We sell toys and small gifts online, and I'd like you to take on a pair of toy birds in a hanging birdcage that come alive when you clap. A big bird and a little one sit in a small planted scene. Clap or call from up to 3 m away and they sing for about 15 seconds. The big one opens its beak, flaps its wings and bobs its tail, two to three beats a second, each swinging at least 8 degrees so you can see it across a room. The little one can sit still. We expect to sell 60,000 a year.

It has to stand on a shelf or hang from a rail up to 8 mm thick. Keep it within 200 mm across, 350 mm high with its hanger up, and 500 g with cells in. Kids will tug at it, so the hanger must take a short pull of 70 N. It runs at 4.5 V on ordinary AA cells (up to 14.5 by 50.5 mm). It's for ages three and up, so getting at the cells must need a tool, and nothing small may come off under the usual toy pull tests. Parents want an off switch they can reach without opening anything. Indoor, dry use only.

It ships fully built, one to a parcel, and the box will get dropped from 1 m. What comes back to sellers like us is a roof that popped off, or a toy that died because a child stuck a finger in and held something that was moving. Holding or pushing any moving part, with the thing running or stopped, mustn't break it.

The designer's answer:

**What the brief asks of the structure and the drive**

Two loads matter. The 70 N pull runs from hanger to base through every joint in the cage. The finger comes through the bars and holds a part while the motor turns. The rest is packaging: three AA cells for 4.5 V, and a moving bird narrow enough to look like one.

**Where the motor goes**

A motor in the base would drive the bird through a rod in one leg. The leg is 4.6 mm wide at the hip, so a 2.3 mm hole leaves walls of 1.15 mm, and every bird must be timed to its rod when the scene is fitted. I put the motor in the parrot's breast instead. Only two wires go down the leg, and the drive is tried before the body is closed.

The motor is a flat 130 can, 20 by 15 by 25 mm, running at 6,500 rpm with 2 mN·m at stall. Two to three beats a second needs about 40 to 1. Two spur stages of 6.3 each need a 76-tooth wheel, 39 mm across at module 0.5, which would nearly fill the lower body from breast to back. A single-start worm on 16 teeth, then 12 on 30, gives 16 × 30/12 = 40. The crank turns at 6,500/40 = 162 rpm, or 2.7 beats a second.

**One crank, four moving parts**

The crank gear carries two eccentrics half a turn apart. One, with 1.5 mm of throw, moves a slider 3 mm for wings and tail. The other, with 1.25 mm, moves a rod to the lower beak.

- Wings: the slider's pin works 13 mm from each pivot, so they swing 2 × atan(1.5/13) = 13 degrees.
- Tail: about 17 degrees.
- Lower beak: about 21 degrees.

The motor gives 0.8 mN·m at speed. At an assumed 32% efficiency the crank then has 0.8 × 40 × 0.32 = 10 mN·m running and 25 mN·m at stall.

**A finger on a wing**

The worm is not meant to be driven back, so something must give. A slipping clutch set above the running torque would still push 10/1.5 = 7 N into a held wing lever. I give the acetal slider two hairpin springs, 1.1 mm thick, one for the wings and one for the tail. Each takes the whole 3 mm stroke at under 1 N and about 1% of strain. With both held, the crank needs at most 2 N × 1.5 mm = 3 mN·m, so the motor runs on. Harder pushes go into stops: a window in the gear frame for each wing lever, and the edges of the body's slot for the tail.

The beak rod has no such spring. The lower beak sits about 50 mm behind the bars, but a finger can still find it, and it is the drive's weak spot. Before release the rod must get a spring too, and the lower beak stops just past its swing; both have still to be designed.

**Gear materials**

Worm and crank gear are PA6; the wheel, slider and rod are acetal. Each gear mesh and each eccentric is thus nylon on acetal, with a little grease. The gears run on 2 mm steel pins between two ABS frame halves.

**A cage that can be moulded**

Thirty-six bars of 2.3 mm stand on a radius of 84.4 mm, with 12.4 mm between them. Two half-round walls would put their end bars one behind another along the mould's pull, with next to no room for steel between them. Four walls of nine bars keep every bar within 45 degrees of the pull. Each wall grips the deck's edge between a flange and a lip, and snaps a fork round one of the deck's screw posts. Deck and walls are then carried as one unit and lowered into the base.

The dome snaps over eight catches, but they overlap its bead by only 0.45 mm, which I don't trust in a dropped parcel. Four spring-steel clips wrap the joint, each locked by a screw through clip, dome and hoop.

**The 70 N path**

- Hook: with the rail near the mouth, the worst place, the pull acts about 20 mm from the middle of the bow's section. 70 × 20 = 1,400 N·mm over 19 mm³ is about 74 MPa. That rules out ABS, so hook, link and cap are PA6 with 30% glass, good for about 110 MPa when moist.
- Cap loop, 2.4 mm thick: 0.15 × 70 × 6.6 = 69 N·mm over 1.36 mm³ is 51 MPa, plus about 7 MPa of tension.
- Hook's eye, with 1.05 mm beside the pin's hole and 1.8 mm thick: 70/3.8 = 18 MPa on average, and perhaps three times that at the hole's edge.
- Link stem, 2.4 mm: 70/4.52 = 15.5 MPa.
- Cap screws: two, with 35 N each, reaching 6.1 mm into the cap.
- Dome ribs, 2.3 by 3 mm: 70/36 = 1.9 N each. Over half the 64 mm reach that is 62 N·mm, and over 2.0 mm³ it gives 31 MPa, inside ABS's yield of about 45 MPa but not by much, and only if all share alike.
- Dome to walls: 17.5 N at each clip. Once the clip's arms give, its screw carries this in shear and bears on the hoop with about 17.5/(1.6 × 2.5) = 4 MPa.
- Base: four screws into the deck, 17.5 N each.

**Cells, sound and wiring**

The bay in the base's floor is 45.6 mm wide and 57.8 mm long for three cells of 14.5 by 50.5 mm. Stamped contacts join them, with coil springs pressing about 4.9 N on each minus. The door is held by an M2.5 screw that stays captive and runs in a brass insert. The slide switch under the base breaks the plus lead.

A 27 mm piezo disc on the floor hears the clap. The 29 mm speaker faces down, and the feet hold the underside 12 mm clear so that sound gets out. Motor stall (0.5 A) and speaker (0.25 A) make 0.75 A, within the 1 A switch and fuse.

Each of the four leads has a plug of its own series, so none can be swapped. The motor's plug, 4.4 by 3.4 mm, drops through the hip socket, 6.4 by 4.4 mm at its narrowest. Its wires lie in a groove of the leg and weave through three posts under the deck, which take any tug. No wire crosses a moving joint.

**Making 60,000 a year**

At this volume every plastic piece is injection moulded, mostly with walls near 1.5 mm and draft from 0.55 degrees up, or 3 degrees where mould halves shut on each other. The base needs four slides for its brick pattern. Bird bodies split on their middle plane, so one pull forms each shell with its bearings, and a slide forms the leg's socket. Contacts and clips are stamped. Motor, speaker, piezo, switch, connectors, screws, pins and glass-bead eyes are bought.

**Building and opening it**

1. Build the drive in one frame half and screw on the other.
2. Shut it in the parrot, trying beak, tail and wing lever before the second half closes.
3. Glue on wings, eyes and legs, then fix birds and sprig to the deck.
4. Snap on the walls, plug in the motor, lower everything into the wired base and screw it from below.
5. Snap on the dome with its cap and hanger, then the clips and their screws. Cells and door go in last.

Four screws under the base free the scene again, and a loop in the motor's lead lets it be laid aside. The parrot is glued, so a failed motor means a new bird.

**Check against the brief**

The model still has the hook's old bow and the sprig's thin twigs, and lacks the beak rod's spring and the lower beak's stops.

- Shelf: met, it stands on three feet about 83 mm from the middle.
- Across: met, 178.5 mm of 200 over the clip screws' heads.
- Height: met, 317 mm of 350 with the hook up.
- Mass: met, about 415 g of 500 with cells, an estimate.
- Rail of 8 mm: it fits, since the way into the hook is about 9 mm. Staying on is to be tested: the bow is 29 mm from the pin both at its top and near the mouth, so mainly friction keeps a swinging cage from sliding off. As it could fall on a child, the bow must be reshaped before release, so that the rail lies in a dip and the cage has to be lifted to come off.
- Two to three beats: not shown. It makes 2.7 a second under 0.8 mN·m, but a lighter load lets the motor run up toward 6,500/(1 − 0.8/2) = 10,800 rpm, or 4.5 a second. The board must hold the speed; how is still to be worked out.
- Swing of 8 degrees: met. The wings are the least, about 10 degrees after 0.75 mm of play.
- 4.5 V on AA cells, tool for the cells, outside switch: met.
- Pull of 70 N: not shown; hook, cap loop and dome ribs have the least in hand. Ribs near the clips take more than their share, and a weld line can halve the loop's strength. Both must be calculated before the pull test.
- Holding a moving part: met for wings and tail while running, by the hairpins; hard pushes into the stops are to be tested. Each newton at a wing's tip puts 71/5.3 = 13 N on its stop and on two 2 mm ABS axles, whose strength must be settled first. Missed for the lower beak: at stall the rod can push 20 N, which puts about 50 MPa into the beak's ABS lever, at or above its yield, and more near the ends of the stroke.
- Hearing at 3 m and 15 seconds of song: to be tested with the finished board.
- Small parts: to be tested, above all the glued 3.5 mm eyes. Missed by the sprig: its 1.4 mm square LDPE twigs tear at about 2 mm² × 12 MPa = 24 N, against the usual 50 to 90 N, and need more thickness or a tougher plastic.
- Drop of 1 m: to be tested. The small bird's legs, about 3 mm thick, are the likeliest to break; the box's padding must be designed to spare them.

design.py (build123d, millimetres) builds the pieces and their assembly, and ends with product, the parts list, where each made piece names the folder of its shop programs. Its other words: bodies: what moves as one, the first standing still; joins: how the copies of a body hold; joints: a tree, each at 0 in the pose drawn; holds_by: the pair that keeps a setting, or hand, or load; flexible: thin and springy; loops: pins that close a linkage; couples: gears, screws, belts and cables; springs: their two ends; cables: drawn only; order: each copy with the way it comes from, and how far; show: about six seconds of the product at work; set: formed after fitting; along: threaded on before the wire is fixed; yearly: how many are made in a year; spec: the ratings, loads, sizes and flows of such a product; drives: what moves each axis. Part 1 of 3:

FILE: design.py
"""Sound-activated caged toy birds: one motor in the parrot works its beak, wings and tail."""

import math
from bisect import bisect
from functools import cache
from itertools import accumulate

from build123d import *


DRAFT, LEAST_DRAFT, SHUT_OFF = 0.7, 0.55, 3  # the last where a mould's halves shut on each other
WALL = 1.5
CORNER_R, ROOT_R = 0.9, 0.45  # inside corners between walls, and the roots of ribs and posts
PLAY = 0.2  # on the diameter of a moulded pivot
GLUE, SLIP, GEAR_PLAY = 0.14, 0.06, 0.15  # on the diameter of a glued peg, a standing steel pin and a gear's bore
DOWEL_D, DOWEL_L, DOWEL_PLAY, DOWEL_BOSS_D = 1.6, 2.5, 0.25, 3.6  # between the halves of a bird

# Tapping screws ST2.2
SCREW_D, SHORT_SCREW, LONG_SCREW = 2.2, 6.5, 9.5
PILOT_D, CLEAR_D, BOSS_D = 1.7, 2.6, 4.8

# Base. Angles round the cage count from the front toward the right.
BASE_R, RIM_Z, BAND_Z, COURSE_Z, UNDER_Z, FLOOR_Z = 87.5, 47, 39, 27, 12, 13.8
BRICKS, FIRST_JOINT, MORTAR_W, MORTAR_DEPTH, BRICK_R = 24, -2, 1.4, 0.6, (84.6, 86.6)
FEET, FIRST_FOOT = 3, 55
SECTIONS, FIRST_SEAM = 4, 31  # of the cage's wall
FOOT_LOBE = [(25, UNDER_Z + 0.5), (24, 7.5), (20, 4.5), (13, 3.6), (5.5, 4.4)]
LEDGE_Z, SEAT_R = 44.8, 85.7  # the walls' flange lies on this ledge
TOWER_R, FIRST_TOWER, TOWER_Z, TOWER_SCREW_Z = 74, FIRST_SEAM + 180 / SECTIONS, 38, 36.2  # one behind the middle of each wall
SPEAKER_AT, SPEAKER_D, PICKUP_AT, PICKUP_D, SEAT_Z = (-50, -12), 29, (50, -12), 27, 14.6
TUB_R = (82.5, 84.6)  # inside, at the floor and at the ledge
SOUND_HOLE_D, SOUND_HOLE_PITCH = 2.4, 4.8
SWITCH_AT, SWITCH_Z, SWITCH_HOLES, SWITCH_TRAVEL = (0, -52), 19.5, 15, 3

# Bay for three IEC LR6 (AA) cells, its door and contacts
BAY_Y, BAY_HALF_W, CEILING_Z, ROOF_Z = 8, 22.8, 29.4, 31
CELL_D, CELL_L, CELL_PITCH, CELL_Z = 14.3, 50.3, 15.4, 21.9
DOOR_HALF_W, DOOR_FRONT, DOOR_BACK, DOOR_T, DOOR_SLIDE, DOOR_SCREW, TONGUE_X = 24.2, -41, 35.5, 1.6, 2.3, -36, 12
CAPTIVE_D, CAPTIVE_PITCH, CAPTIVE_L, CAPTIVE_THREAD, CAPTIVE_WAIST = 2.5, 0.45, 10, 3.5, 1.8  # the door's screw
INSERT_D, INSERT_L, INSERT_TOP, SCREW_SLOT_Z = 3.5, 4, 22.6, 17.6
CONTACT_T, CONTACT_W, CONTACT_H, CONTACT_Z, CONTACT_CORNER, BUTTON_D, BUTTON_H = 0.3, 14, 14.4, 14, 0.8, 2.1, 0.9
TAB_W, TAB_L, TAB_R, TAB_HOLE, TAB_HOLE_IN = 3, 4, 0.7, 1.5, 1.6
TAB_RISE = ROOF_Z - TAB_R - CONTACT_Z
TAB_FLAT = TAB_RISE + math.pi / 2 * (TAB_R + CONTACT_T / 2) + TAB_L
SPRING_WIRE, SPRING_D, SPRING_COILS, SPRING_FREE, SPRING_L = 0.5, 5, 5, 9.5, 6  # 4.9 N on a cell; it closes solid without a set
BAY_HALF_L = (SPRING_L + CELL_L + BUTTON_H) / 2 + CONTACT_T

# Board
BOARD_AT, BOARD_Z, BOARD_L, BOARD_W, BOARD_T, BOARD_CORNER = (0, 6), 36, 46, 32, 1.6, 2
BOARD_HOLES, BOARD_HOLE_D = [(-19, -9), (19, -7)], 2.7
# Each lead has a series of its own, so that no plug fits another's socket: place, pitch, the socket's size, and its height with the plug in
SOCKETS = {
    "Speaker": ((-4, -10), 2, (5.9, 4.5, 6), 8),  # JST PH
    "Motor": ((-12, -10), 1.5, (4.5, 3.5, 4.5), 5.6),  # JST ZH, slim enough to pass the parrot's hip
    "Supply": ((4, -10.5), 2.5, (7.4, 5.75, 7), 9.8),  # JST XH
    "Pickup": ((12, -10), 1.25, (4.25, 3.2, 4.2), 5.7),  # Molex PicoBlade
}
WIRE_D, WIRE_BEND = 0.9, 3.2

# Cage
BARS, FIRST_BAR, BAR_D, BAR_R = 36, 3, 2.3, 84.4
SEAM_GAP, LAP = 0.3, 6
HOOP_IN, HOOP_OUT, FLANGE_IN = 82.8, 86.2, 80
LOW_HOOP_TOP, MID_HOOP, TOP_HOOP = 53, (76.5, 81), (179, 183.2)
TOP_IN, TOP_OUT = 81.8, 85.7  # the top hoop lies inside the dome's rim
LAP_Z = sum(MID_HOOP) / 2
LIP_IN, FORK_Z, FORK_SLOT_H, FORK_TIP, FORK_GAP, FORK_ARM, FORK_BARB = 81.6, 45.7, 1.6, 70.6, 5.2, 1.1, 0.45  # a wall grips the deck's edge and snaps round a post
DOME_R, DOME_RIM_Z, CROWN_Z = 87.7, 185, 228.5
RIB_ARCS = [(40, 60), (52, 27)]  # radius and angle, from the crown down
RIB_DEPTH, HUB_R, HUB_T, HUB_RING_D, HUB_RING_H = 3, 20.5, 3.4, 7, 1.8  # a rib is as wide as a bar
CLIP_ANGLES, CLIP_W, CLIP_R, CLIP_SCREW_Z = (-52, 28, 118, 208), 6.5, 1, 181.4
STRIP_T, CLIP_LIP, CLIP_LIP_ANGLE, CLIP_FREE = 0.2, 0.45, 45, 2
CLIP_SCREW_D, CLIP_SCREW, CLIP_HOLE, SKIRT_HOLE, HOOP_PILOT = 1.6, 6, 1.8, 2.1, 1.3  # a tapping screw holds clip, dome and hoop together
CLIP_Z = (DOME_RIM_Z + TOP_HOOP[0]) / 2
# Two catches on each wall snap over a bead in the dome's skirt. Lugs back the hoop at both ends and in the middle, where a key clocks the dome. Angles from a wall's middle
CATCH_ANGLES, CATCH_W, CATCH_H, BEAD_Z, BEAD_RAMP = (-18, 22), 9, 0.55, 181.3, 0.35
KEEPER_ANGLES, KEEPER_W, KEEPER_T, KEEPER_H, CLIP_SEAT, SEAT_W = (-38, 2, 42), 4.5, 1.3, 4.4, 0.7, CLIP_W + 2.3
KEY_ANGLE, KEY_W, KEY_H, KEY_TAPER = KEEPER_ANGLES[1], 2.2, 1.2, 20

# Cap, link and hook
CAP_Z, CAP_R, CAP_SCREWS = CROWN_Z + HUB_T / 2, 21.4, 21
LOOP_Z, LOOP_R, LOOP_D = 14.3, 6.6, 2.4
LINK_L, LINK_LEAN, STEM_D, BALL_D, EYE_D, HOOK_THROAT = 29.5, 6, 2.4, 5.6, 6.5, 26
HANGER_PIN_D, HANGER_PIN_L, HANGER_PLAY, SHACKLE_W, EYE_DROP = 1.5, 6, 0.7, 6.4, 0.8  # both ends of the link are loose shackles
HOOK_TAB, HOOK_TAB_R, HOOK_T, BOW_T, BOW_ROWS = 1.8, 2.15, 4.4, 5.4, range(6, 11)  # the bow, which carries the cage, is thicker and squarer
LINK_PINS = (-(LOOP_D + HANGER_PIN_D) / 2 - 0.05, LINK_L)
PHOENIX = [(14.3, 9.6, 1.6), (12, 8.6, 2.2), (8.5, 6.5, 3.3), (4, 5.5, 3.6), (-1, 6.4, 3.9), (-6, 7.6, 3.3), (-10.3, 10.2, 2.7), (-12.2, 14.7, 2.6), (-11, 19.4, 2.5), (-7.4, 24, 2.5),
           (-2, 27.5, 2.5), (5.2, 28.5, 2.5), (11, 26.8, 2.5), (16.5, 24, 2.4), (22, 22.1, 2.2), (28, 22.7, 2.3), (34, 24.7, 2.3), (40, 28, 2.1), (43.5, 32, 1.6), (44.6, 36.3, 0.7)]  # x, y, half width
PLUMES = [((24.5, 23), (30.5, 28.2)), ((28.5, 23.5), (35.3, 29.4)), ((33, 25), (39.8, 30.8)), ((37.5, 27), (42.6, 33.2))]
HOOK_SCALES = [(-4.2, 9.2, 1.85), (-0.2, 9.3, 2), (-3, 6.9, 2.15), (1, 6.5, 2.1)]  # the feathers of its wing

# Deck: each mound is x, y, its half sizes at the foot, top z and its number of ridges; a stump's last is its top's share of the foot
DECK_R, GATE_FLAT, DECK_T, STUMP_Z, PERCH_Z, SPRIG_Z = 82.6, 82, 1.8, 77, 70, 69
STUMPS = [(2, -2, 25, 26, STUMP_Z, 21, 0.77), (49, -19, 20, 21, PERCH_Z, 17, 0.68), (-35, -27, 24, 23, SPRIG_Z, 15, 0.45), (-10, -21, 11, 13, 75, 7, 0.45), (18, -18, 11, 12, 75, 7, 0.45), (12, 15, 15, 11, 81, 8, 0.55)]
ROCKS = [(-46, 1, 25, 23, 76, 14), (-55, -32, 15, 16, 67, 11), (-24, -52, 22, 17, 62, 14), (21, -37, 21, 15, 60, 13), (61, 1, 16, 14, 61, 10)]
ROCK_OUTLINE = [(0, 1), (0.35, 0.84), (0.68, 0.62), (0.9, 0.38), (1, 0.16)]
MOUND_SLOPE, COVE_SINK = 70, 0.03
FOOT_COVE = CORNER_R * math.tan(math.radians(MOUND_SLOPE / 2)) + 0.15  # how far a mound's cove runs up it and out over the deck
CRAG_RINGS, CRAG_D, CRAG_PROUD = [(0.35, 0.78, 6), (0.68, 0.5, 4)], 5.5, 2.2  # share of a rock's height and foot, and how many stand there
LEAD_POSTS, LEAD_POST_D, LEAD_POST_Z = [(-8, y) for y in (49, 41, 33)], 3, 40.5  # the motor's lead weaves through these

# Sprig: twigs as runs of points, leaves from stalk to tip
FRONDS = [((-35, -32.5), -4), ((-32.5, -27), 180), ((-38, -23), 20)]
STALK_L, TWIG_D, LEAF_T, LEAF_W, VEIN_W = 3, 1.4, 1.0, 4.2, 0.8
FROND_PEG, FROND_PEG_L, FROND_BARB, FROND_SLIT = (3, 1.8), 5, 0.5, 1
TWIGS = [[(0, 0), (4, 7), (8, 15), (10, 24), (13, 29)], [(4, 7), (11, 12), (16, 18)], [(0, 0), (-1, 10), (1, 19), (0, 26)]]
LEAVES = [((13, 29), (21, 33)), ((10, 24), (20, 25.5)), ((13, 29), (4, 31)), ((16, 18), (25, 22)), ((11, 12), (20, 12.5)), ((8, 15), (3, 23.5)), ((0, 26), (-8, 29)), ((1, 19), (-8, 22)), ((-1, 10), (-6, 17))]

# Parrot. Its own x runs up the body line, y toward its back and z toward its right wing. Rows: x, y from, y to, half width.
PARROT_AT, PARROT_YAW, PARROT_RISE = (0, -3, 100), 16, 55
PARROT_ROWS = [(-24, 25, 44.3, 9.2), (-9, 14, 45, 12.6), (0, 4.5, 46, 15.3), (12, -2, 46.5, 17.8), (25, -3.5, 46.5, 19), (37, -2, 46, 18.8), (47, 2, 46, 17.4), (55, 7, 47.5, 15.7), (62, 14, 50, 14.1), (70, 21, 51.5, 12.7), (88, 25, 51.5, 12)]
PARROT_ENDS = dict(start=(7, "dome"), end=(12, "dome"))
FULLNESS = 2.4
BREAST_FEATHERS = [(x + 4 * (k % 2), z) for k, z in enumerate((5.5, 8.5, 11.5, 14.2)) for x in range(16 + 8 * (k > 1), 66 - 4 * k, 8)]
CHEEK, CHEEK_PROUD = [(81, 38.5), (77, 43), (69, 42), (62, 37), (61, 30.5), (67, 29), (75, 32)], 0.35
PARROT_DOWELS = [(80, 46.5), (56, 11.3), (10, 43.2), (-9.2, 18.4)]
PARROT_EYE, EYE_BEAD = (77, 38, 11.3), 3.5
MOUTH_AT, MOUTH_HALF_H, MOUTH_HALF_W, BEAK_L = (19.5, 79.5), 10.5, 7.3, 14  # ahead of and above the parrot's origin
UPPER_BEAK = dict(half_h=MOUTH_HALF_H, half_w=MOUTH_HALF_W, length=BEAK_L, straight=3)
JAW_CUP, BEAK_WALL = dict(half_h=8.8, half_w=6.4, length=9, straight=1), 1.3
JAW_AT, JAW_LEVER, JAW_HALF_T, JAW_SWING = (16.5, 78), 7, 1.1, 21.5
HIP_AT, HIP_Z, THIGH_TOP = (-2, -0.5), 8.6, 10.5
THIGH = [(6.2, 0), (7.5, 5.5), (8.2, THIGH_TOP), (8.3, 17), (7, 24), (3, 30)]  # radius and height
# A leg is slim from the front, and deep fore and aft. Sizes are across, then fore and aft
LEG_HIP, LEG_SOLE, LEG_PEG, LEG_CORNER, LEG_SOCKET, LEG_PEG_L = (4.6, 8.4), (5.8, 10.6), (5.2, 9.4), 1.2, 7, 8
LEAD_GROOVE_AT, LEAD_GROOVE_W, PLUG_WAY = (0.7, 1.4), 2, 6.4  # both sockets pass the motor's plug, and its lead is laid in a groove
FOOT_CORE_AT, FOOT_CORE_H = (0, -2.1), 10
WING_ROWS = [(-71, 10.5, 15, 3.4), (-62, 4.5, 15.5, 4.4), (-48, -6.5, 15, 6.3), (-31, -17, 14, 8.6), (-15, -20.5, 12, 10.2), (9, -20, 11, 10.6)]
WING_STAND, WING_ROLL, WING_SINK, LUG = 5.9, 8.5, 1.5, (4.25, 2.45)
TAIL_PIVOT, TAIL_L, TAIL_DROOP, TAIL_SWING, TAIL_PIN = (-16, 37), 48, 7, 17.5, (-4, 25.5)
TAIL_PRONGS, TAIL_FORK_DEPTH = (2.2, 1.2), 5  # below and above the pin: the long rear prong keeps it when a finger pushes the tail to its stop
TAIL_KEEL = [(-40, 1.2, 0.5), (-23, 2.8, 1.2), (-9, 3.3, 1.9), (-0.5, 3.2, 1.9)]  # x, half width and depth of the quill under the blade
TAIL_SLOT = (1.6, 5.6)  # its middle over the pivot, and its height: the edges stop the tail just past its swing
AXLE_D = 2

# Drive, in the parrot's axes
MODULE, WORM_PITCH_D, WORM_L, WORM_TURNS, WHEEL_TEETH, PINION_TEETH, CRANK_TEETH, SHIFT, BACKLASH = 0.5, 5, 8, 4, 16, 12, 30, 0.25, 0.08
MOTOR_AT, MOTOR_L, MOTOR_D, MOTOR_FLATS, WORM_X = (13, 13.5), 25, 20, 15, 10.8
WHEEL_AT = (6.5, MOTOR_AT[1] + (WORM_PITCH_D + MODULE * WHEEL_TEETH) / 2)
CRANK_AT = (WHEEL_AT[0], WHEEL_AT[1] + MODULE * (PINION_TEETH + CRANK_TEETH) / 2 - 0.05)  # the gears float apart in their bores
GEAR_Z = (-1.25, 1.6, 3.9, 6.0)  # the faces of the gears and eccentrics along their pins
WORM_LEAD, WORM_BACKLASH, WORM_BORE = math.pi * MODULE, 0.14, 1.95  # pressed on the knurl of the 2 mm shaft
THREAD_Z = (WORM_L - WORM_TURNS * WORM_LEAD) / 2
SLIDER_THROW, SLIDER_CAM_D, ROD_THROW, ROD_CAM_D = 1.5, 7, 1.25, 6.6
SLIDER_T, SLIDER_Y, ROD_Y, ROD_Z, SHAFT_D, SHAFT_L = 1.8, 28.5, 35.8, (4.2, 5.8), 2, 14
FRAME_IN, FRAME_OUT, POST_D, GUIDE_D = 7.65, 9.15, 6.8, 4.6
END_PLAY = 0.15
POST_Z = SLIDER_T / 2 + END_PLAY
FRAME_SCREW_Z, POST_CORE_Z = POST_Z + 2.2, 4
FRAME_POSTS = [(22, SLIDER_Y), (51, SLIDER_Y), (-1.8, 18.5)]
FRAME_PEGS, PEG_D = [(16, 34.5), (46, 16)], 3
PEG_SEAT_Z, JAW_SEAT_Z, TAIL_SEAT_Z = FRAME_OUT + 0.12, 4.7, 4.4  # the faces of the body's bosses
WING_X, WING_Z, WING_PIN_D, PRONG_D, PRONG_Y, PRONG_ROOT, LEVER_HEAD, LEVER_WINDOW = 40, 13, 1.7, 1.5, 1.05, 11.3, 4.8, 7.2
# The slider works wings and tail through two hairpin springs. Each takes the whole stroke at under 1 N and 1% of strain, when a finger holds or pushes them.
WING_SPRING_T, WING_SPRING_SPAN, WING_SPRING_TOP = 1.1, 4.6, 42.6
TAIL_SPRING_T, TAIL_SPRING_TOP = 1.1, 42
LEVER_TILT = math.degrees(math.atan(SLIDER_THROW / WING_Z))

# Small bird, with axes like the parrot's
BUDGIE_AT, BUDGIE_YAW, BUDGIE_RISE = (49, -15, 90), -3, 50
BUDGIE_ROWS = [(-19, 14, 22.5, 4.8), (-9, 6, 21.5, 8.5), (-1, -2, 21, 11.6), (9, -6.5, 21, 13), (20, -6, 21, 12.6), (29, -2.5, 21.7, 11.2), (46, 0, 22.5, 10.6)]
BUDGIE_ENDS = dict(start=(4, "dome"), end=(11, "dome"))
BUDGIE_DOWELS = [(33, 19), (15, -3.5), (-4, 18)]
BUDGIE_EYE, BUDGIE_MOUTH_AT, BUDGIE_MOUTH, BUDGIE_BEAK_L = (41, 9, 6.6), (19.5, 31), (5.8, 3.9), 10.5
BUDGIE_LIDS = [(41.2, 4.8), (43.6, 8), (43, 11), (40.6, 13.4), (38.4, 10.4), (38.6, 7.2)]
BUDGIE_BEAK = dict(half_h=BUDGIE_MOUTH[0], half_w=BUDGIE_MOUTH[1], length=BUDGIE_BEAK_L, straight=4.5)
BUDGIE_HIP_Z, BUDGIE_LEG_D, BUDGIE_LEG_L, BUDGIE_PEG_L = 6.7, 2.8, 24, 4
BUDGIE_WING_ROWS = [(-21, 15.5, 20.5, 3.8), (-10, 8, 20.5, 5.6), (0, 2.5, 20, 7.4), (10, 1, 20, 8.4), (24, 2.5, 20, 8.4)]
BUDGIE_WING_STAND, BUDGIE_WING_ROLL, BUDGIE_WING_PITCH, BUDGIE_WING_SINK = 13.2, 11, 7.5, 2.2
BUDGIE_WING_PEGS, WING_PEG_D, WING_PEG_Z = [(14, 11), (2, 12)], 2.4, 8.7
BUDGIE_TAIL_AT, BUDGIE_TAIL_LIFT, BUDGIE_TAIL_L, BUDGIE_TAIL_T = (-16, 17.2), 33, 28, 1.6


def sin(degrees):
    return math.sin(math.radians(degrees))


def cos(degrees):
    return math.cos(math.radians(degrees))


def tan(degrees):
    return math.tan(math.radians(degrees))


def round_cage(radius, angle):
    return radius * sin(angle), -radius * cos(angle)


def bird_place(at, yaw, rise):
    return Pos(*at) * Rot(0, 0, yaw - 90) * Rot(90, 0, 0) * Rot(0, 0, rise)


def level(ahead, above, rise):
    """In a bird's axes: the place so far ahead of and above its origin, with x level and y up."""
    return Rot(0, 0, -rise) * Pos(ahead, above)


def spot(place):
    return place.position.X, place.position.Y


PARROT, BUDGIE = bird_place(PARROT_AT, PARROT_YAW, PARROT_RISE), bird_place(BUDGIE_AT, BUDGIE_YAW, BUDGIE_RISE)
MOUTH, JAW, BUDGIE_MOUTH_PLACE = level(*MOUTH_AT, PARROT_RISE), level(*JAW_AT, PARROT_RISE), level(*BUDGIE_MOUTH_AT, BUDGIE_RISE)
HIP = level(*HIP_AT, PARROT_RISE) * Pos(0, 0, HIP_Z) * Rot(-90, 0, 0)
BUDGIE_HIP = level(0, 0, BUDGIE_RISE) * Pos(0, 0, BUDGIE_HIP_Z) * Rot(-90, 0, 0)
BUDGIE_TAIL = Pos(*BUDGIE_TAIL_AT) * Rot(0, 0, -BUDGIE_TAIL_LIFT) * Rot(-90, 0, 0)
ROD_BIG_END, ROD_SMALL_END = (CRANK_AT[0] - ROD_THROW, CRANK_AT[1]), spot(JAW * Pos(-JAW_LEVER, 0))
WING_PIN = (WING_X + SLIDER_THROW, SLIDER_Y)
PARROT_FEET = [spot(PARROT * level(*HIP_AT, PARROT_RISE) * Pos(0, 0, side * HIP_Z)) for side in (1, -1)]
BUDGIE_FEET = [spot(BUDGIE * Pos(0, 0, side * BUDGIE_HIP_Z)) for side in (1, -1)]
TOWERS = [round_cage(TOWER_R, FIRST_TOWER + 90 * k) for k in range(4)]
BOARD_POSTS = [(BOARD_AT[0] + x, BOARD_AT[1] + y) for x, y in BOARD_HOLES]
DOOR_SCREW_AT, DOOR_SCREW_OUT = (0, BAY_Y + DOOR_SCREW), (0, BAY_Y + DOOR_SCREW - DOOR_SLIDE)
SWITCH_POSTS = [(SWITCH_AT[0] + side * SWITCH_HOLES / 2, SWITCH_AT[1]) for side in (-1, 1)]


# Shapes that many pieces use

def boss(at, root, tip, d, draft=DRAFT):
    """A round post or core pin along z, d across at its tip and wider at its root."""
    plane, length = Plane((*at, root), x_dir=(0.6, 0.8, 0), z_dir=(0, 0, tip - root)), abs(tip - root)
    return Solid.make_cone(d / 2 + length * tan(draft), d / 2, length, plane) if draft else Solid.make_cylinder(d / 2, length, plane)


def pin(at, root, tip, d):
    return boss(at, root, tip, d, 0)


def pilot(at, mouth, floor, d=PILOT_D):
    """The cored hole for a tapping screw, at its size halfway down."""
    return boss(at, mouth, floor, d - abs(floor - mouth) * tan(LEAST_DRAFT), LEAST_DRAFT)


def pad(at, root, tip, size, draft=DRAFT):
    """A rib or pocket along z, of that size at its tip and wider at its root."""
    def ring(z, more):
        return Wire.make_polygon([(at[0] + i * (size[0] / 2 + more), at[1] + j * (size[1] / 2 + more), z) for i, j in ((-1, -1), (1, -1), (1, 1), (-1, 1))])
    return Solid.make_loft([ring(root, abs(tip - root) * tan(draft)), ring(tip, 0)], ruled=True)


def round_tip(shape, radius):
    """With the edges of its top face rounded."""
    return shape.fillet(radius, shape.faces().sort_by(Axis.Z)[-1].edges())


def corner_at(sketch, point):
    return sketch.vertices().sort_by_distance(Vector(point))[0]


def shank(rings, corner):
    """A post along z through rounded rectangles, each given as its z and its size."""
    return Solid.make_loft([Pos(0, 0, z) * Wire.make_rect(*size).fillet_2d(corner, Wire.make_rect(*size).vertices()) for z, size in rings], ruled=True)


def grown(size, more):
    return [side + more for side in size]


def tenon_socket(size, mouth, floor):
    """The socket for a leg's tenon, which has that size at the mouth; with its lead-in."""
    way, size = math.copysign(1, floor - mouth), grown(size, GLUE)
    return shank([(mouth - way * 0.5, grown(size, 2)), (mouth + way * 0.5, size), (floor, grown(size, -2 * (abs(floor - mouth) - 0.5) * tan(LEAST_DRAFT)))], LEG_CORNER)


def block(x, y, z):
    return Solid.make_box(x[1] - x[0], y[1] - y[0], z[1] - z[0], Plane((x[0], y[0], z[0])))


def lead_in(at, z, way, d, size=0.3):
    """The chamfer at the mouth z of a hole that runs the given way along z."""
    return boss(at, z - way * size, z + way * size * 1.2, d - 0.4 * size, 45)


def peg(at, root, tip, d, size=0.3, draft=0):
    """A peg along z, d across at its root, with a chamfered tip."""
    shape = boss(at, root, tip, d - 2 * abs(tip - root) * tan(draft), draft)
    return shape.chamfer(size, None, [shape.edges().sort_by(Axis.Z)[-1 if tip > root else 0]])


def spindle(a, b, radius, seam=(0, 0, 1)):
    """A spheroid from a to b."""
    a, b = Vector(a), Vector(b)
    half = Edge.make_ellipse((b - a).length / 2, radius, Plane.XZ, start_angle=0, end_angle=180)
    shape = Solid.revolve(Face(Wire([half, Edge.make_line(half @ 1, half @ 0)])), 360, Axis.X)
    way = (b - a).normalized()
    return Plane((a + b) / 2, x_dir=way, z_dir=Vector(seam) - way * way.dot(Vector(seam))).location * shape


def ball(at, d):
    return Pos(*at) * Solid.make_sphere(d / 2)


def bent_strip(start, heading, moves, thickness=STRIP_T):
    """The section of a strip that runs from start: a number is a straight, (radius, angle) a bend to the left. The metal lies to the right."""
    inner, outer, here = [], [], Vector(start)
    left = lambda a: Vector(-sin(a), cos(a))
    for move in moves:
        if isinstance(move, tuple):
            radius, angle = move
            centre = here + left(heading) * radius
            for side, r in ((inner, radius), (outer, radius + thickness)):
                side.append(Edge.make_three_point_arc(*(centre - left(heading + angle * f) * r for f in (0, 0.5, 1))))
            heading += angle
        else:
            for side, t in ((inner, 0), (outer, thickness)):
                side.append(Edge.make_line(here - left(heading) * t, here - left(heading) * t + left(heading - 90) * move))
        here = inner[-1] @ 1
    return Face(Wire([*inner, *outer, Edge.make_line(inner[0] @ 0, outer[0] @ 0), Edge.make_line(inner[-1] @ 1, outer[-1] @ 1)]))


def stroke(a, b, width):
    """A line from a to b with round ends, as a face."""
    a, b = Vector(a), Vector(b)
    along = (b - a).normalized() * (width / 2)
    across = Vector(-along.Y, along.X)
    return Face(Wire([Edge.make_line(a - across, b - across), Edge.make_three_point_arc(b - across, b + along, b + across),
                      Edge.make_line(b + across, a + across), Edge.make_three_point_arc(a + across, a - along, a - across)]))


def hairpin(root, top, tip, width):
    """A strip that rises along y from root, turns over at top and comes down to tip, as a face."""
    (x0, y0), (x1, y1) = root, tip
    out, bend = math.copysign(width / 2, x0 - x1), abs(x0 - x1) / 2
    sides = [((x0 + k * out, y0), (x0 + k * out, top - bend), ((x0 + x1) / 2, top + k * width / 2), (x1 - k * out, top - bend), (x1 - k * out, y1)) for k in (1, -1)]
    edges = [edge for p in sides for edge in (Edge.make_line(*p[:2]), Edge.make_three_point_arc(*p[1:4]), Edge.make_line(*p[3:]))]
    face = Face(Wire([*edges, *(Edge.make_line(sides[0][k], sides[1][k]) for k in (0, -1))]))
    return face if face.normal_at().Z > 0 else -face


def gear_outline(teeth, first, shift=0.0):
    """Involute teeth of 20 degrees, the first of them at that angle."""
    pitch = MODULE * teeth / 2
    base, tip, root = pitch * cos(20), pitch + MODULE * (1 + shift), pitch - MODULE * (1.25 - shift)
    involute = lambda r: math.tan(a := math.acos(min(base / r, 1))) - a
    half = lambda r: math.degrees((MODULE * (math.pi / 2 + 2 * shift * tan(20)) - BACKLASH) / (2 * pitch) + involute(pitch) - involute(r))
    point = lambda r, a: Vector(r * cos(a), r * sin(a))
    start, edges = max(base, root), []
    for k in range(teeth):
        middle = first + k * 360 / teeth
        for side in (-1, 1):
            edges.append(Edge.make_three_point_arc(*(point(r, middle + side * half(r)) for r in (start, (start + tip) / 2, tip))))
            if root < base:
                edges.append(Edge.make_line(point(root, middle + side * half(root)), point(base, middle + side * half(base))))
        edges.append(Edge.make_line(point(tip, middle - half(tip)), point(tip, middle + half(tip))))
        edges.append(Edge.make_line(point(root, middle + half(root)), point(root, middle + 360 / teeth - half(root))))
    return Face(Wire(edges))


# Sculpted bodies, lofted through rows

def section(x, y0, y1, z0, z1, n, mid, slope, side):
    """The outline across X at x: y0 to y1 wide at height mid, z0 to z1 high. n: 2 an ellipse, 3 full, 6 nearly square; (above, below) if they differ. Both halves lean in from mid by slope, the draft."""
    y, half, edges = (y0 + y1) / 2, (y1 - y0) / 2, []
    for high, power in zip((z1 - mid, z0 - mid), n if isinstance(n, tuple) else (n, n)):
        if abs(high) < 1e-6:
            edges.append(Edge.make_line((x, y1, mid), (x, y0, mid)))
            continue
        lean = min(slope * abs(high), 0.6 * half)
        turns = [k * math.pi / 400 for k in range(401)]
        rise = [abs(math.sin(t)) ** (2 / power) if 0 < k < 400 else 0 for k, t in enumerate(turns)]
        fine = [Vector(x, y + (half - lean * r) * math.copysign(abs(math.cos(t)) ** (2 / power), math.cos(t)), mid + high * r) for t, r in zip(turns, rise)]
        run = [0, *accumulate((b - a).length for a, b in zip(fine, fine[1:]))]
        spots = [(bisect(run, s := run[-1] * k / 12) - 1, s) for k in range(1, 12)]
        points = [fine[0], *(fine[i] + (fine[i + 1] - fine[i]) * ((s - run[i]) / (run[i + 1] - run[i])) for i, s in spots), fine[-1]]
        ways = [Vector(0, -lean, way * high).normalized() * (run[-1] / 12) for way in (1, -1)]
        edges.append(Edge.make_spline(points, ways, parameters=list(range(13)), scale=False))
    return Wire([edges[side < 0], Edge.make_line((x, y0, mid), (x, y1, mid))] if side else edges)


def rounded(s, depth, how):
    """Rows that close the end s over depth: a "dome", a barrel about "y" or "z" (which narrows at its tip, for draft), or "flat" with an edge of that radius."""
    x, y0, y1, z0, z1, n, mid = s
    y, out = (y0 + y1) / 2, []
    for f in (0.12, 0.2, 0.3, 0.4, 0.5, 0.6, 0.7, 0.8, 0.87, 0.93, 0.97, 0.99, 1):
        fy, fz = {"dome": (f, f), "y": (1, f), "z": (f, 1 - (1 - f) ** 4 * 1.3), "flat": (1, 1)}[how]
        edge = abs(depth) * (1 - f) * (how == "flat")
        out.append((x + depth * (1 - math.sqrt(1 - f * f)), y + (y0 - y) * fy + edge, y + (y1 - y) * fy - edge, mid + (z0 - mid) * fz + edge, mid + (z1 - mid) * fz - edge, n, mid))
    return out


def even(rows):
    """Rows at even steps, on curves that pass through the given ones and never overshoot them: a loft through uneven sections bulges."""
    flat = [(*r[:5], *(r[5] if isinstance(r[5], tuple) else (r[5], r[5])), r[6]) for r in rows]
    steps = [math.hypot(b[0] - a[0], max(abs(v - u) for u, v in zip(a[1:5], b[1:5]))) for a, b in zip(flat, flat[1:])]
    rates = [[(v - u) / h for u, v in zip(a, b)] for a, b, h in zip(flat, flat[1:], steps)]
    slopes = [rates[0], *([2 * p * q / (p + q) if p * q > 0 else 0 for p, q in zip(a, b)] for a, b in zip(rates, rates[1:])), rates[-1]]
    out, count = [], min(max(round(sum(steps) / 4), 20), 34)
    for i in range(count):
        s, k = i * sum(steps) / (count - 1), 0
        while k < len(steps) - 1 and s > steps[k]:
            s, k = s - steps[k], k + 1
        t, h = s / steps[k], steps[k]
        r = [(1 + 2 * t) * (1 - t) ** 2 * a + t * (1 - t) ** 2 * h * p + t * t * (3 - 2 * t) * b + t * t * (t - 1) * h * q for a, b, p, q in zip(flat[k], flat[k + 1], slopes[k], slopes[k + 1])]
        out.append((*r[:5], (r[5], r[6]), r[7]))
    return out


def laid(rows, wall, start, end, past):
    rows = [(*r[:5], r[5] if len(r) > 5 else 2.5, r[6] if len(r) > 6 else (r[3] + r[4]) / 2) for r in rows]
    if wall:
        slope = lambda k, i: (rows[min(k + 1, len(rows) - 1)][i] - rows[max(k - 1, 0)][i]) / (rows[min(k + 1, len(rows) - 1)][0] - rows[max(k - 1, 0)][0])
        rows = [(r[0], *(r[i] + wall * math.hypot(1, slope(k, i)) * (1 if i % 2 else -1) for i in range(1, 5)), *r[5:]) for k, r in enumerate(rows)]
    for way, how in ((1, start), (-1, end)):
        first, rest = (rows[0], rows[1:]) if way > 0 else (rows[-1], rows[-2::-1])
        first = (first[0] + way * (wall if how else -past * bool(wall)), *first[1:])
        rows = ((rounded(first, way * max(how[0] - wall, 1), how[1]) if how else [first]) + rest)[::way]
    return even(rows)


def body(rows, wall=0.0, start=None, end=None, side=0, past=1.0, draft=1.5, at=Plane.XY):
    """A smooth solid along X through rows (x, y0, y1, z0, z1, n, mid); n and mid may be left off; mid = z0 (a flat bottom) is for solid bodies with square or dome ends only.
    start, end: (depth, "dome", "y", "z" or "flat") closes that end inside the first or last x, round or with an edge radius, and the next row lies further in than depth; None cuts it square and leaves it open.
    With wall: the room inside, which runs past an open end. side: 1 or -1 gives only what lies above or below mid; a room then reaches 1 past it, so that a half shell is the one less the other. at: where X, Y and Z lie."""
    rows = [(*r[:6], r[6] - side * bool(wall)) for r in laid(rows, wall, start, end, past)]
    near = [(rows[max(k - 1, 0)], rows[min(k + 1, len(rows) - 1)]) for k in range(len(rows))]
    steep = [min(math.hypot(1, max(abs(b[1] - a[1]), abs(b[2] - a[2])) / (b[0] - a[0])), 4) for a, b in near]
    return Solid.make_loft([at * section(*r, math.tan(math.radians(draft)) * s, side) for r, s in zip(rows, steep)])


def full_rows(rows, n=FULLNESS):
    return [(x, y0, y1, -half, half, n, 0) for x, y0, y1, half in rows]


@cache
def parrot_body(wall=0.0):
    return body(full_rows(PARROT_ROWS), wall, side=1, **PARROT_ENDS)


@cache
def budgie_body(wall=0.0):
    return body(full_rows(BUDGIE_ROWS), wall, side=1, **BUDGIE_ENDS)


# Base

def brick_face(z):
    return BRICK_R[0] + (BRICK_R[1] - BRICK_R[0]) * (z - UNDER_Z) / (BAND_Z - UNDER_Z)


def mortar_joint(top, bottom):
    """One upright V-groove between two bricks."""
    def ring(z):
        return Wire.make_polygon([(brick_face(z) - MORTAR_DEPTH + 0.05, 0, z), *((brick_face(z) + MORTAR_DEPTH / 2, side * 0.75 * MORTAR_W, z) for side in (-1, 1))])
    return Solid.make_loft([ring(top), ring(bottom)], ruled=True)


def make_base():
    under_r, door_z, bay_wall = BRICK_R[0], UNDER_Z + DOOR_T, ROOF_Z - CEILING_Z
    beds = [(brick_face(z + k * MORTAR_W / 2) - MORTAR_DEPTH * (k == 0), z + k * MORTAR_W / 2) for z in (COURSE_Z, BAND_Z) for k in (-1, 0, 1)]
    rebate_y = (BAY_Y + DOOR_FRONT - DOOR_SLIDE - 0.2, BAY_Y + DOOR_BACK + 0.2)
    with BuildPart() as feet:
        with BuildSketch(Plane.XZ) as blade:
            root = (under_r - 2.3, UNDER_Z)
            Polygon((under_r - 0.7, 0), (under_r - 0.25, UNDER_Z), (under_r - 0.25, UNDER_Z + 0.4), (under_r - 4, UNDER_Z + 0.4), (under_r - 4, UNDER_Z), root, (under_r - 2.1, 0), align=None)
            fillet(corner_at(blade, root), CORNER_R)
        revolve()
        with BuildSketch(Plane.YZ) as outline:
            with BuildLine():
                Spline(*FOOT_LOBE)
                Spline(FOOT_LOBE[-1], (3.6, 1.8), (1.5, 0))
                Line((1.5, 0), (0, 0))
                Line(FOOT_LOBE[0], (0, FOOT_LOBE[0][1]))
                mirror(about=Plane.YZ)
            make_face()
        extrude(outline.sketch, BASE_R, mode=Mode.INTERSECT)
    with BuildPart() as base:
        with BuildSketch(Plane.XZ) as tub:
            Polygon((0, UNDER_Z), (under_r, UNDER_Z), *beds[:-1], (BASE_R - 0.3, beds[-1][1]), (BASE_R, RIM_Z), (SEAT_R + 0.3, RIM_Z), (SEAT_R, RIM_Z - 0.4),
                    (SEAT_R - 0.05, LEDGE_Z), (TUB_R[1], LEDGE_Z), (TUB_R[0], FLOOR_Z), (0, FLOOR_Z), align=None)
            fillet(corner_at(tub, (TUB_R[0], FLOOR_Z)), 1.2)
        revolve()
        # Cell bay with the door's rebate
        add(block((-DOOR_HALF_W - 2, DOOR_HALF_W + 2), (rebate_y[0] - 1.8, rebate_y[1] + 1.8), (UNDER_Z + 1, door_z + 1.7)))
        fillet(base.edges(Select.NEW), CORNER_R)
        add(round_tip(pad((0, BAY_Y), door_z, ROOF_Z, (2 * (BAY_HALF_W + bay_wall), 2 * (BAY_HALF_L + bay_wall))), CORNER_R + bay_wall))
        fillet(base.edges(Select.NEW), CORNER_R)
        add([boss(DOOR_SCREW_AT, door_z, INSERT_TOP, 2 * INSERT_D), boss(DOOR_SCREW_OUT, door_z, SCREW_SLOT_Z + 1.4, CAPTIVE_D + 3.4)])
        add(block((-DOOR_HALF_W - 0.2, DOOR_HALF_W + 0.2), rebate_y, (UNDER_Z - 1, door_z)), mode=Mode.SUBTRACT)
        add(round_tip(pad((0, BAY_Y), UNDER_Z, CEILING_Z, (2 * BAY_HALF_W, 2 * BAY_HALF_L)), CORNER_R), mode=Mode.SUBTRACT)
        # The insert stands on a shoulder."""Its hole is tapped M2.5: the screw's thread is run right through, and its waist then stays captive in it."""
    with BuildPart() as door:
        add(moulded_door())
        add(pin((0, DOOR_SCREW), -1, DOOR_T + 1, CAPTIVE_D), mode=Mode.SUBTRACT)
    return door.part


def contact(buttons, folded=True):
    """A cell contact with a button at each x of buttons, which meets a cell's plus or centres a spring. Its tab goes up through the bay's roof and is folded down on it."""
    top = TAB_RISE if folded else TAB_FLAT
    with BuildPart() as plate:
        with BuildSketch():
            with Locations((0, CONTACT_H / 2)):
                RectangleRounded(max(buttons) - min(buttons) + CONTACT_W, CONTACT_H, CONTACT_CORNER)
            Rectangle(TAB_W, top, align=(Align.CENTER, Align.MIN))
        extrude(amount=CONTACT_T)
        for x in buttons:
            add(boss((x, CELL_Z - CONTACT_Z), CONTACT_T, CONTACT_T + BUTTON_H, BUTTON_D, 45))
            add(boss((x, CELL_Z - CONTACT_Z), 0, BUTTON_H, BUTTON_D, 45), mode=Mode.SUBTRACT)
        if folded:
            extrude(Plane.YZ * bent_strip((TAB_RISE, CONTACT_T), 0, [(TAB_R, 90), TAB_L], CONTACT_T), TAB_W / 2, both=True)
        with Locations(Pos(0, TAB_RISE + TAB_R, CONTACT_T + TAB_R + TAB_L - TAB_HOLE_IN) * Rot(90, 0, 0) if folded else Pos(0, TAB_FLAT - TAB_HOLE_IN)):
            Cylinder(TAB_HOLE / 2, 1, mode=Mode.SUBTRACT)
    return plate.part


BRIDGE_BUTTONS, END_BUTTONS = [-CELL_PITCH / 2, CELL_PITCH / 2], [0]


def make_bridge_contact():
    return contact(BRIDGE_BUTTONS)


def make_end_contact():
    return contact(END_BUTTONS)


def make_cell_spring():
    with BuildPart() as spring:
        with BuildSketch():
            Circle(SPRING_D / 2)
            Circle(SPRING_D / 2 - SPRING_WIRE, mode=Mode.SUBTRACT)
        extrude(amount=SPRING_L)
    return spring.part


def make_board():
    with BuildPart() as board:
        with BuildSketch():
            RectangleRounded(BOARD_L, BOARD_W, BOARD_CORNER)
            with Locations(BOARD_HOLES):
                Circle(BOARD_HOLE_D / 2, mode=Mode.SUBTRACT)
        extrude(amount=BOARD_T)
    return board.part


# Deck

def cove(end, beside, z, length, way):
    """Three rings that round the corner between the level z and a wall through the rings end and beside: from the wall onto the level, outward (1) or inward (-1)."""
    middle = sum(end, Vector()) / len(end)
    corners = [a + (b - a) * ((z - a.Z) / (b.Z - a.Z)) for a, b in zip(end, beside)]
    share = length * len(end) / sum((b - c).length for b, c in zip(beside, corners))
    heel = [c + (b - c) * share for b, c in zip(beside, corners)]
    toe = [c + Vector(c.X - middle.X, c.Y - middle.Y).normalized() * (way * length) - Vector(0, 0, COVE_SINK * (way > 0)) for c in corners]
    return [heel, [(a + c * 2 + b) / 4 for a, c, b in zip(heel, corners, toe)], toe]


def mound(row, outline, inset=0.0):
    """A stump or rock with ridges down its sides, through rings of (share of its height, share of its foot); inset gives the hollow under it. Both run into the deck in a cove."""
    x, y, half_x, half_y, top, ridges = row
    high, rings = top - RIM_Z - 1, []
    for k, (rise, size) in enumerate(outline):
        before, after = outline[max(k - 1, 0)], outline[min(k + 1, len(outline) - 1)]
        outward = Vector((after[0] - before[0]) * high, (before[1] - after[1]) * (half_x + half_y) / 2).normalized()
        z = RIM_Z + 1 + high * rise - inset * (1 if rise in (0, 1) else outward.Y)
        points = []
        for i in range(2 * ridges):
            a = 180 * (i + 0.18 * sin(137 * i + x) + 0.15 * sin(200 * rise + 90 * i) * (not inset)) / ridges + y
            lump = size * (1 + 0.045 * sin(3 * a + 7 * x) + 0.03 * sin(5 * a + 11 * y))
            more = -inset * outward.X * min(1, size * half_x / 5) if inset else (0.9 + 0.3 * sin(250 * rise + 50 * i) if i % 2 else -0.35) * min(1, size * half_x / 13)
            points.append(Vector(x + (half_x * lump + more) * cos(a), y + (half_y * lump + more) * sin(a), z))
        rings.append(points)
    foot = cove(*rings[:2], RIM_Z + DECK_T - inset, FOOT_COVE + inset * tan(MOUND_SLOPE / 2), 1)
    crown = cove(rings[-1], rings[-2], top - inset, FOOT_COVE, -1) if inset else rings[-1:]
    runs = [run for run in (foot[::-1], [foot[0], *rings[1:-1], crown[0]], crown) if len(run) > 1]
    lofts = [Solid.make_loft([Wire([Edge.make_spline(ring, periodic=True, parameters=list(range(len(ring) + 1)))]) for ring in run]).faces() for run in runs]
    skin = [face for faces in lofts for face in faces.filter_by(GeomType.BSPLINE)]
    return Solid(Shell([lofts[0].sort_by(Axis.Z)[0], *skin, lofts[-1].sort_by(Axis.Z)[-1]]))


def mounds(inset=0.0):
    sawn = lambda share: [(rise, 1 - (1 - share) * closed) for rise, closed in ((0, 0), (0.33, 0.48), (0.66, 0.78), (1, 1))]
    return [mound(row[:-1], sawn(row[-1]), inset) for row in STUMPS] + [mound(row, ROCK_OUTLINE, inset) for row in ROCKS]


def crags(row):
    """Five-sided blocks that break out of a rock's slopes."""
    x, y, half_x, half_y, top, ridges = row
    blocks = []
    for rise, size, count in CRAG_RINGS:
        for k in range(count):
            turn = 360 * (k + rise) / count + 7 * x
            centre, z = Vector(x + size * half_x * cos(turn), y + size * half_y * sin(turn)), RIM_Z + 1 + (top - RIM_Z - 1) * rise + CRAG_PROUD * (1.3 + 0.4 * sin(137 * k))
            corners = [Vector(cos(a), sin(a)) * (1 + 0.25 * sin(2 * a + 97 * k)) for a in (turn + 50 * k + 72 * i for i in range(5))]
            spread = CRAG_D / 2 * half_x / 20
            blocks.append(Solid.make_loft([Wire.make_polygon([centre + corner * (spread + (z - level) * 0.13) + Vector(0, 0, level) for corner in corners]) for level in (RIM_Z + 0.5, z)], ruled=True))
    return blocks


PARROT_STANCE = [Pos(*at, STUMP_Z) * Rot(0, 0, PARROT_YAW) for at in PARROT_FEET]
SPRIG = [Pos(*at, SPRIG_Z) * Rot(0, 0, turn) * Rot(90, 0, 0) for at, turn in FRONDS]

def make_deck():
    hollows = mounds(DECK_T)
    # A rib runs fore and aft through each of the parrot's sockets
    hollows[0] = hollows[0].cut(*(place * pad((0, 0), 0, -LEG_PEG_L + 0.5, (1.2, 60)) for place in PARROT_STANCE))
    with BuildPart() as deck:
        add(boss((0, 0), RIM_Z, RIM_Z + DECK_T, 2 * DECK_R - 0.2, 3))
        add(block((-DECK_R, DECK_R), (GATE_FLAT, DECK_R + 1), (RIM_Z - 1, RIM_Z + 3)), mode=Mode.SUBTRACT)  # room for the gate's stub
        add(mounds())
        add([crag for row in ROCKS for crag in crags(row)])
        add(hollows, mode=Mode.SUBTRACT)
        # Sockets for the legs, posts for the screws and the lead, and slots for the sprig
        with Locations(PARROT_STANCE):
            add(shank([(-0.9, grown(LEG_PEG, 3)), (-LEG_PEG_L, grown(LEG_PEG, 2.8))], LEG_CORNER + 1.4))
            add(tenon_socket(LEG_PEG, 0, -LEG_PEG_L - 1), mode=Mode.SUBTRACT)
        add([boss(at, PERCH_Z - 0.9, PERCH_Z - BUDGIE_PEG_L, BUDGIE_LEG_D + GLUE + 2.4) for at in BUDGIE_FEET] + [boss(at, RIM_Z + 0.9, TOWER_Z, BOSS_D) for at in TOWERS]
            + [boss(at, RIM_Z + 0.9, LEAD_POST_Z, LEAD_POST_D) for at in LEAD_POSTS])
        add([pin(at, PERCH_Z + 1, PERCH_Z - BUDGIE_PEG_L - 1, BUDGIE_LEG_D + GLUE) for at in BUDGIE_FEET] + [pilot(at, TOWER_Z - 1, RIM_Z) for at in TOWERS], mode=Mode.SUBTRACT)
        with Locations([place * Rot(-90, 0, 0) for place in SPRIG]):
            add(pad((0, 0), -0.9, -FROND_PEG_L, grown(FROND_PEG, 2.6)))
            add(pad((0, 0), -FROND_PEG_L - 1, 0.5, grown(FROND_PEG, GLUE), LEAST_DRAFT), mode=Mode.SUBTRACT)
    return deck.part


def leaf(length):
    """A pointed leaf along x, as a face."""
    ends = [(i * length / 2, j * 0.35) for i, j in ((-1, -1), (1, -1), (1, 1), (-1, 1))]
    return Face(Wire([Edge.make_three_point_arc(ends[0], (0, -LEAF_W / 2), ends[1]), Edge.make_line(*ends[1:3]), Edge.make_three_point_arc(ends[2], (0, LEAF_W / 2), ends[3]), Edge.make_line(ends[3], ends[0])]))


def make_frond():
    half, barb = FROND_PEG[0] / 2, -FROND_PEG_L - 0.25
    with BuildPart() as frond:
        with BuildSketch():  # a shoulder, and a split arrowhead that springs out under the deck's slot
            edge = [(half - 0.3, barb - 2), (half + FROND_BARB, barb - 0.4), (half + FROND_BARB, barb), (half, barb), (half, 0), (half + 0.7, 0), (half + 0.7, 0.7), (TWIG_D / 2, 1.8)]
            Polygon(*edge, *[(-x, y) for x, y in edge[::-1]], align=None)
            add(stroke((0, barb - 3), (0, -1), FROND_SLIT), mode=Mode.SUBTRACT)
        extrude(amount=FROND_PEG[1] / 2, both=True)
        with BuildSketch():
            add(stroke((0, 0.8), (0, STALK_L), TWIG_D + 0.2))
            with Locations((0, STALK_L)):
                for run in TWIGS:
                    for a, b in zip(run, run[1:]):
                        add(stroke(a, b, TWIG_D))
                for stalk, tip in LEAVES:
                    add(stroke(stalk, Vector(stalk) + (Vector(tip) - Vector(stalk)) * 0.75, VEIN_W))
        extrude(amount=TWIG_D / 2, both=True)
        with BuildSketch():
            for stalk, tip in LEAVES:
                a, b = Vector(stalk), Vector(tip)
                with Locations(Pos(0, STALK_L) * Pos((a + b) / 2) * Rot(0, 0, math.degrees(math.atan2(b.Y - a.Y, b.X - a.X)))):
                    add(leaf((b - a).length + 0.4))
        extrude(amount=LEAF_T / 2, both=True)
    return frond.part


# Cage

BAR_ANGLES = [a for k in range(BARS) if abs(a := FIRST_BAR + k * 360 / BARS - FIRST_SEAM - 180 / SECTIONS) < 180 / SECTIONS]
PILOT_ANGLES = sorted({(a - FIRST_SEAM) % (360 / SECTIONS) - 180 / SECTIONS for a in CLIP_ANGLES})


def drilled(blank, angles, d, inner):
    """With radial holes for the clips' screws, at these angles from x."""
    with BuildPart() as piece:
        add(blank)
        add([Rot(0, 0, a) * Pos(0, 0, CLIP_SCREW_Z) * Rot(0, 90, 0) * pin((0, 0), inner, DOME_R + 1, d) for a in angles], mode=Mode.SUBTRACT)
    return piece.part


def between_seams(start, end, z):
    """What a wall keeps between two scarf joints at these angles: one lies square to the mould's pull, the other along it."""
    return block((BAR_R * cos(start) + SEAM_GAP / 2, BASE_R + 5), (-BASE_R, BAR_R * sin(end) - SEAM_GAP / 2), z)


def lap_taper(y_from):
    """What is taken off the top of the middle hoop's lap: a lead-in for the next wall, and draft."""
    tip, root, top = BAR_R * cos(180 / SECTIONS + LAP) - 1, BAR_R * cos(180 / SECTIONS) + SEAM_GAP / 2, LAP_Z - SEAM_GAP / 2
    outline = [(tip, top - (root - tip) * tan(3)), (root, top), (root, top + 1), (tip, top + 1)]
    return Solid.extrude(Face(Wire.make_polygon([(x, y_from, z) for x, z in outline])), (0, -y_from - BAR_R / 2, 0))


def fork_slot():
    """The wedge between the fork's arms, which runs out through the flange, under the bottom hoop."""
    return Pos(0, 0, FORK_Z) * Rot(0, 90, 0) * pad((0, 0), BASE_R, TOWER_R - 1.7, (FORK_SLOT_H, FORK_GAP), SHUT_OFF) & block((0, BASE_R), (-5, 5), (0, RIM_Z + 0.1))


def key(z, width, x):
    """A wedge along x that is so wide at z and narrows downward."""
    outline = [(side * (width / 2 + (level - z) * tan(KEY_TAPER)), level) for side, level in ((-1, z), (1, z), (1, TOP_HOOP[1] + 0.5), (-1, TOP_HOOP[1] + 0.5))]
    return Solid.extrude(Face(Wire.make_polygon([(x[0], y, level) for y, level in outline])), (x[1] - x[0], 0, 0))


def moulded_wall():
    half, deck_top = 180 / SECTIONS, RIM_Z + DECK_T
    with BuildPart() as catches:
        with BuildSketch(Plane.XZ):
            tip = TOP_OUT + CATCH_H
            Polygon((BAR_R, BEAD_Z), (TOP_OUT, BEAD_Z), (tip, BEAD_Z + BEAD_RAMP), (tip, BEAD_Z + 0.6), (TOP_OUT - 0.1, TOP_HOOP[1] - 0.25), (BAR_R, TOP_HOOP[1] - 0.25), align=None)
        revolve()
        with BuildPart(mode=Mode.INTERSECT):
            add([block((0, BASE_R), (TOP_OUT * sin(a) - CATCH_W / 2, TOP_OUT * sin(a) + CATCH_W / 2), TOP_HOOP) for a in CATCH_ANGLES])
    with BuildPart() as fork:
        with BuildSketch(Plane.XY.offset(FORK_Z)):
            gap, barb = FORK_GAP / 2, FORK_GAP / 2 - FORK_BARB
            Polygon((FORK_TIP, gap + 0.1), (TOWER_R - 2, barb), (TOWER_R - 1.4, barb), (TOWER_R - 0.8, gap), (FLANGE_IN + 1, gap), (FLANGE_IN + 1, gap + FORK_ARM + 0.65), (FORK_TIP, gap + FORK_ARM), align=None)
            mirror(about=Plane.XZ)
        extrude(amount=2, both=True)
        with BuildSketch(Plane.XZ):
            root, under, top = FLANGE_IN + 1, LEDGE_Z + 0.12, RIM_Z - 0.08
            Polygon((FORK_TIP - 1, under + (root - FORK_TIP + 1) * tan(DRAFT)), (root, under), (root, top), (FORK_TIP - 1, top - (root - FORK_TIP + 1) * tan(SHUT_OFF)), align=None)
        extrude(amount=10, both=True, mode=Mode.INTERSECT)
        add(fork_slot() & block((TOWER_R - 0.8, BASE_R), (-5, 5), (0, CROWN_Z)), mode=Mode.SUBTRACT)
    with BuildPart() as wall:
        with BuildSketch(Plane.XZ) as hoops:
            Polygon((FLANGE_IN, LEDGE_Z + 0.1), (BAR_R, LEDGE_Z), (SEAT_R - 0.3, LEDGE_Z), (SEAT_R - 0.3, RIM_Z + 0.1), (HOOP_OUT, RIM_Z + 0.1), (HOOP_OUT, LOW_HOOP_TOP), (HOOP_IN, LOW_HOOP_TOP),
                    (HOOP_IN, deck_top + 1.6), (LIP_IN, deck_top + 1.3), (LIP_IN, deck_top + 0.3), (HOOP_IN, deck_top + 0.1), (HOOP_IN, RIM_Z), (FLANGE_IN, RIM_Z - 0.06), align=None)
            for inner, outer, (low, high) in ((HOOP_IN, HOOP_OUT, MID_HOOP), (TOP_IN, TOP_OUT, TOP_HOOP)):
                with Locations((inner, low)):
                    Rectangle(outer - inner, high - low, align=Align.MIN)
            fillet(hoops.vertices().filter_by(lambda v: v.Y >= LOW_HOOP_TOP and (v.X, v.Y) != (TOP_OUT, TOP_HOOP[0])), 0.35)
        revolve(hoops.sketch.rotate(Axis.Z, -60), Axis.Z, 120)
        with BuildPart(mode=Mode.INTERSECT):
            add([between_seams(-half, half, (0, MID_HOOP[0] - 1)), between_seams(-half, half, (LAP_Z + SEAM_GAP / 2, CROWN_Z)), between_seams(-half - LAP, half - LAP, (MID_HOOP[0] - 0.5, LAP_Z - SEAM_GAP / 2)),
                 between_seams(-half, half - LAP, (MID_HOOP[0], MID_HOOP[1]))])
        add([lap_taper(-BASE_R), fork_slot(), Pos(0, BAR_R * sin(KEY_ANGLE)) * key(TOP_HOOP[1] - KEY_H - 0.2, KEY_W + 0.15, (FLANGE_IN, BASE_R))], mode=Mode.SUBTRACT)
        add([pin((BAR_R * cos(a), BAR_R * sin(a)), LOW_HOOP_TOP - 1, TOP_HOOP[0] + 1, BAR_D) for a in BAR_ANGLES])
        add([catches.part, fork.part])
    return wall.part


def make_wall():
    return drilled(moulded_wall(), PILOT_ANGLES, HOOP_PILOT, TOP_IN - 1)


def rib_line():
    """The middle of a dome rib, from the hub down to the rim, as edges in (radius, z)."""
    (r1, a1), (r2, a2) = RIB_ARCS
    drop = r1 * (1 - cos(a1)) + r2 * (cos(a1) - cos(a1 + a2))
    flat = BAR_R - r1 * sin(a1) - r2 * (sin(a1 + a2) - sin(a1)) - (CROWN_Z - drop - DOME_RIM_Z) / tan(a1 + a2)
    first = [Vector(flat + r1 * sin(a), CROWN_Z - r1 * (1 - cos(a))) for a in (0, a1 / 2, a1)]
    second = [first[-1] + Vector(sin(a) - sin(a1), cos(a) - cos(a1)) * r2 for a in (a1, a1 + a2 / 2, a1 + a2)]
    end = Vector(BAR_R + 1.5 / tan(a1 + a2), DOME_RIM_Z - 1.5)
    return [Edge.make_line((HUB_R - 1, CROWN_Z), first[0]), Edge.make_three_point_arc(*first), Edge.make_three_point_arc(*second), Edge.make_line(second[-1], end)]


def round_walls(angles):
    """Where these angles from the middle of every wall lie round the cage."""
    return [FIRST_SEAM + (k + 0.5) * 360 / SECTIONS + a for k in range(SECTIONS) for a in angles]


def from_walls(angles):
    return [Rot(0, 0, a - 90) for a in round_walls(angles)]


def keeper(width):
    """A lug that hangs from the dome's rim behind the top hoop"""
    face, under = TOP_IN - 0.25, TOP_HOOP[1] + 0.1
    with BuildPart() as lug:
        with BuildSketch(Plane.XZ):
            Polygon((BAR_R + 0.4, DOME_RIM_Z), (face - KEEPER_T, DOME_RIM_Z), (face - KEEPER_T + 0.1, DOME_RIM_Z - KEEPER_H), (face - 0.6, DOME_RIM_Z - KEEPER_H), (face - 0.04, DOME_RIM_Z - KEEPER_H + 1),
                    (face, under), (BAR_R + 0.4, under), align=None)
        extrude(amount=width, both=True)
        add(pad((BAR_R, 0), DOME_RIM_Z, DOME_RIM_Z - KEEPER_H, (20, width - 0.2)), mode=Mode.INTERSECT)
        if width > CLIP_W:  # a clip's lip drops into this seat
            add(block((0, BASE_R), (-CLIP_W / 2 - 0.15, CLIP_W / 2 + 0.15), (DOME_RIM_Z - CLIP_SEAT, CROWN_Z)), mode=Mode.SUBTRACT)
    return lug.part


KEEPERS = [(Rot(0, 0, a - 90), SEAT_W if a % 360 in [clip % 360 for clip in CLIP_ANGLES] else KEEPER_W) for a in round_walls(KEEPER_ANGLES)]


def moulded_dome():
    with BuildPart() as rib:
        with BuildSketch(Plane((HUB_R - 1, 0, CROWN_Z), x_dir=(0, 0, 1), z_dir=(1, 0, 0))):
            Ellipse(RIB_DEPTH / 2, BAR_D / 2)
        sweep(path=Plane.XZ * Wire(rib_line()))
    with BuildPart() as dome:
        with BuildSketch(Plane.XZ):
            bead, groove = TOP_OUT + 0.1, TOP_OUT + CATCH_H + 0.1
            upper = [(DOME_R - 0.08 - CLIP_R, DOME_RIM_Z), (DOME_R - 0.08, DOME_RIM_Z), (DOME_R - 0.06, DOME_RIM_Z - CLIP_R)]
            lower = [(DOME_R - 0.02, TOP_HOOP[0] + CLIP_R), (DOME_R, TOP_HOOP[0]), (DOME_R - CLIP_R, TOP_HOOP[0])]
            with BuildLine():
                Polyline(lower[-1], (bead + 0.4, TOP_HOOP[0]), (bead + 0.03, TOP_HOOP[0] + 0.8), (bead, BEAD_Z), (groove, BEAD_Z + BEAD_RAMP), (groove, TOP_HOOP[1]),
                         (BAR_R + 0.1, TOP_HOOP[1]), (BAR_R, DOME_RIM_Z), upper[0])
                Line(upper[-1], lower[0])
                for corner in (upper, lower):
                    Bezier(*corner, weights=[1, cos(45), 1])
            make_face()
            with Locations((0, CROWN_Z)):
                Rectangle(HUB_R, HUB_T, align=(Align.MIN, Align.CENTER))
        revolve()
        with PolarLocations(0, BARS, FIRST_BAR):
            add(rib.part)
        add([turn * keeper(width) for turn, width in KEEPERS])
        with Locations(from_walls([KEY_ANGLE])):
            add(key(TOP_HOOP[1] - KEY_H, KEY_W, (TOP_IN - 0.6, BAR_R + 0.8)))
        with Locations((0, 0, CROWN_Z)), GridLocations(CAP_SCREWS, 0, 2, 1):
            add(boss((0, 0), 0, -HUB_T / 2 - HUB_RING_H, HUB_RING_D))
            add([boss((0, 0), -HUB_T - HUB_RING_H, -HUB_T / 2, 4.6), pin((0, 0), -HUB_T, HUB_T, CLEAR_D)], mode=Mode.SUBTRACT)
    return dome.part
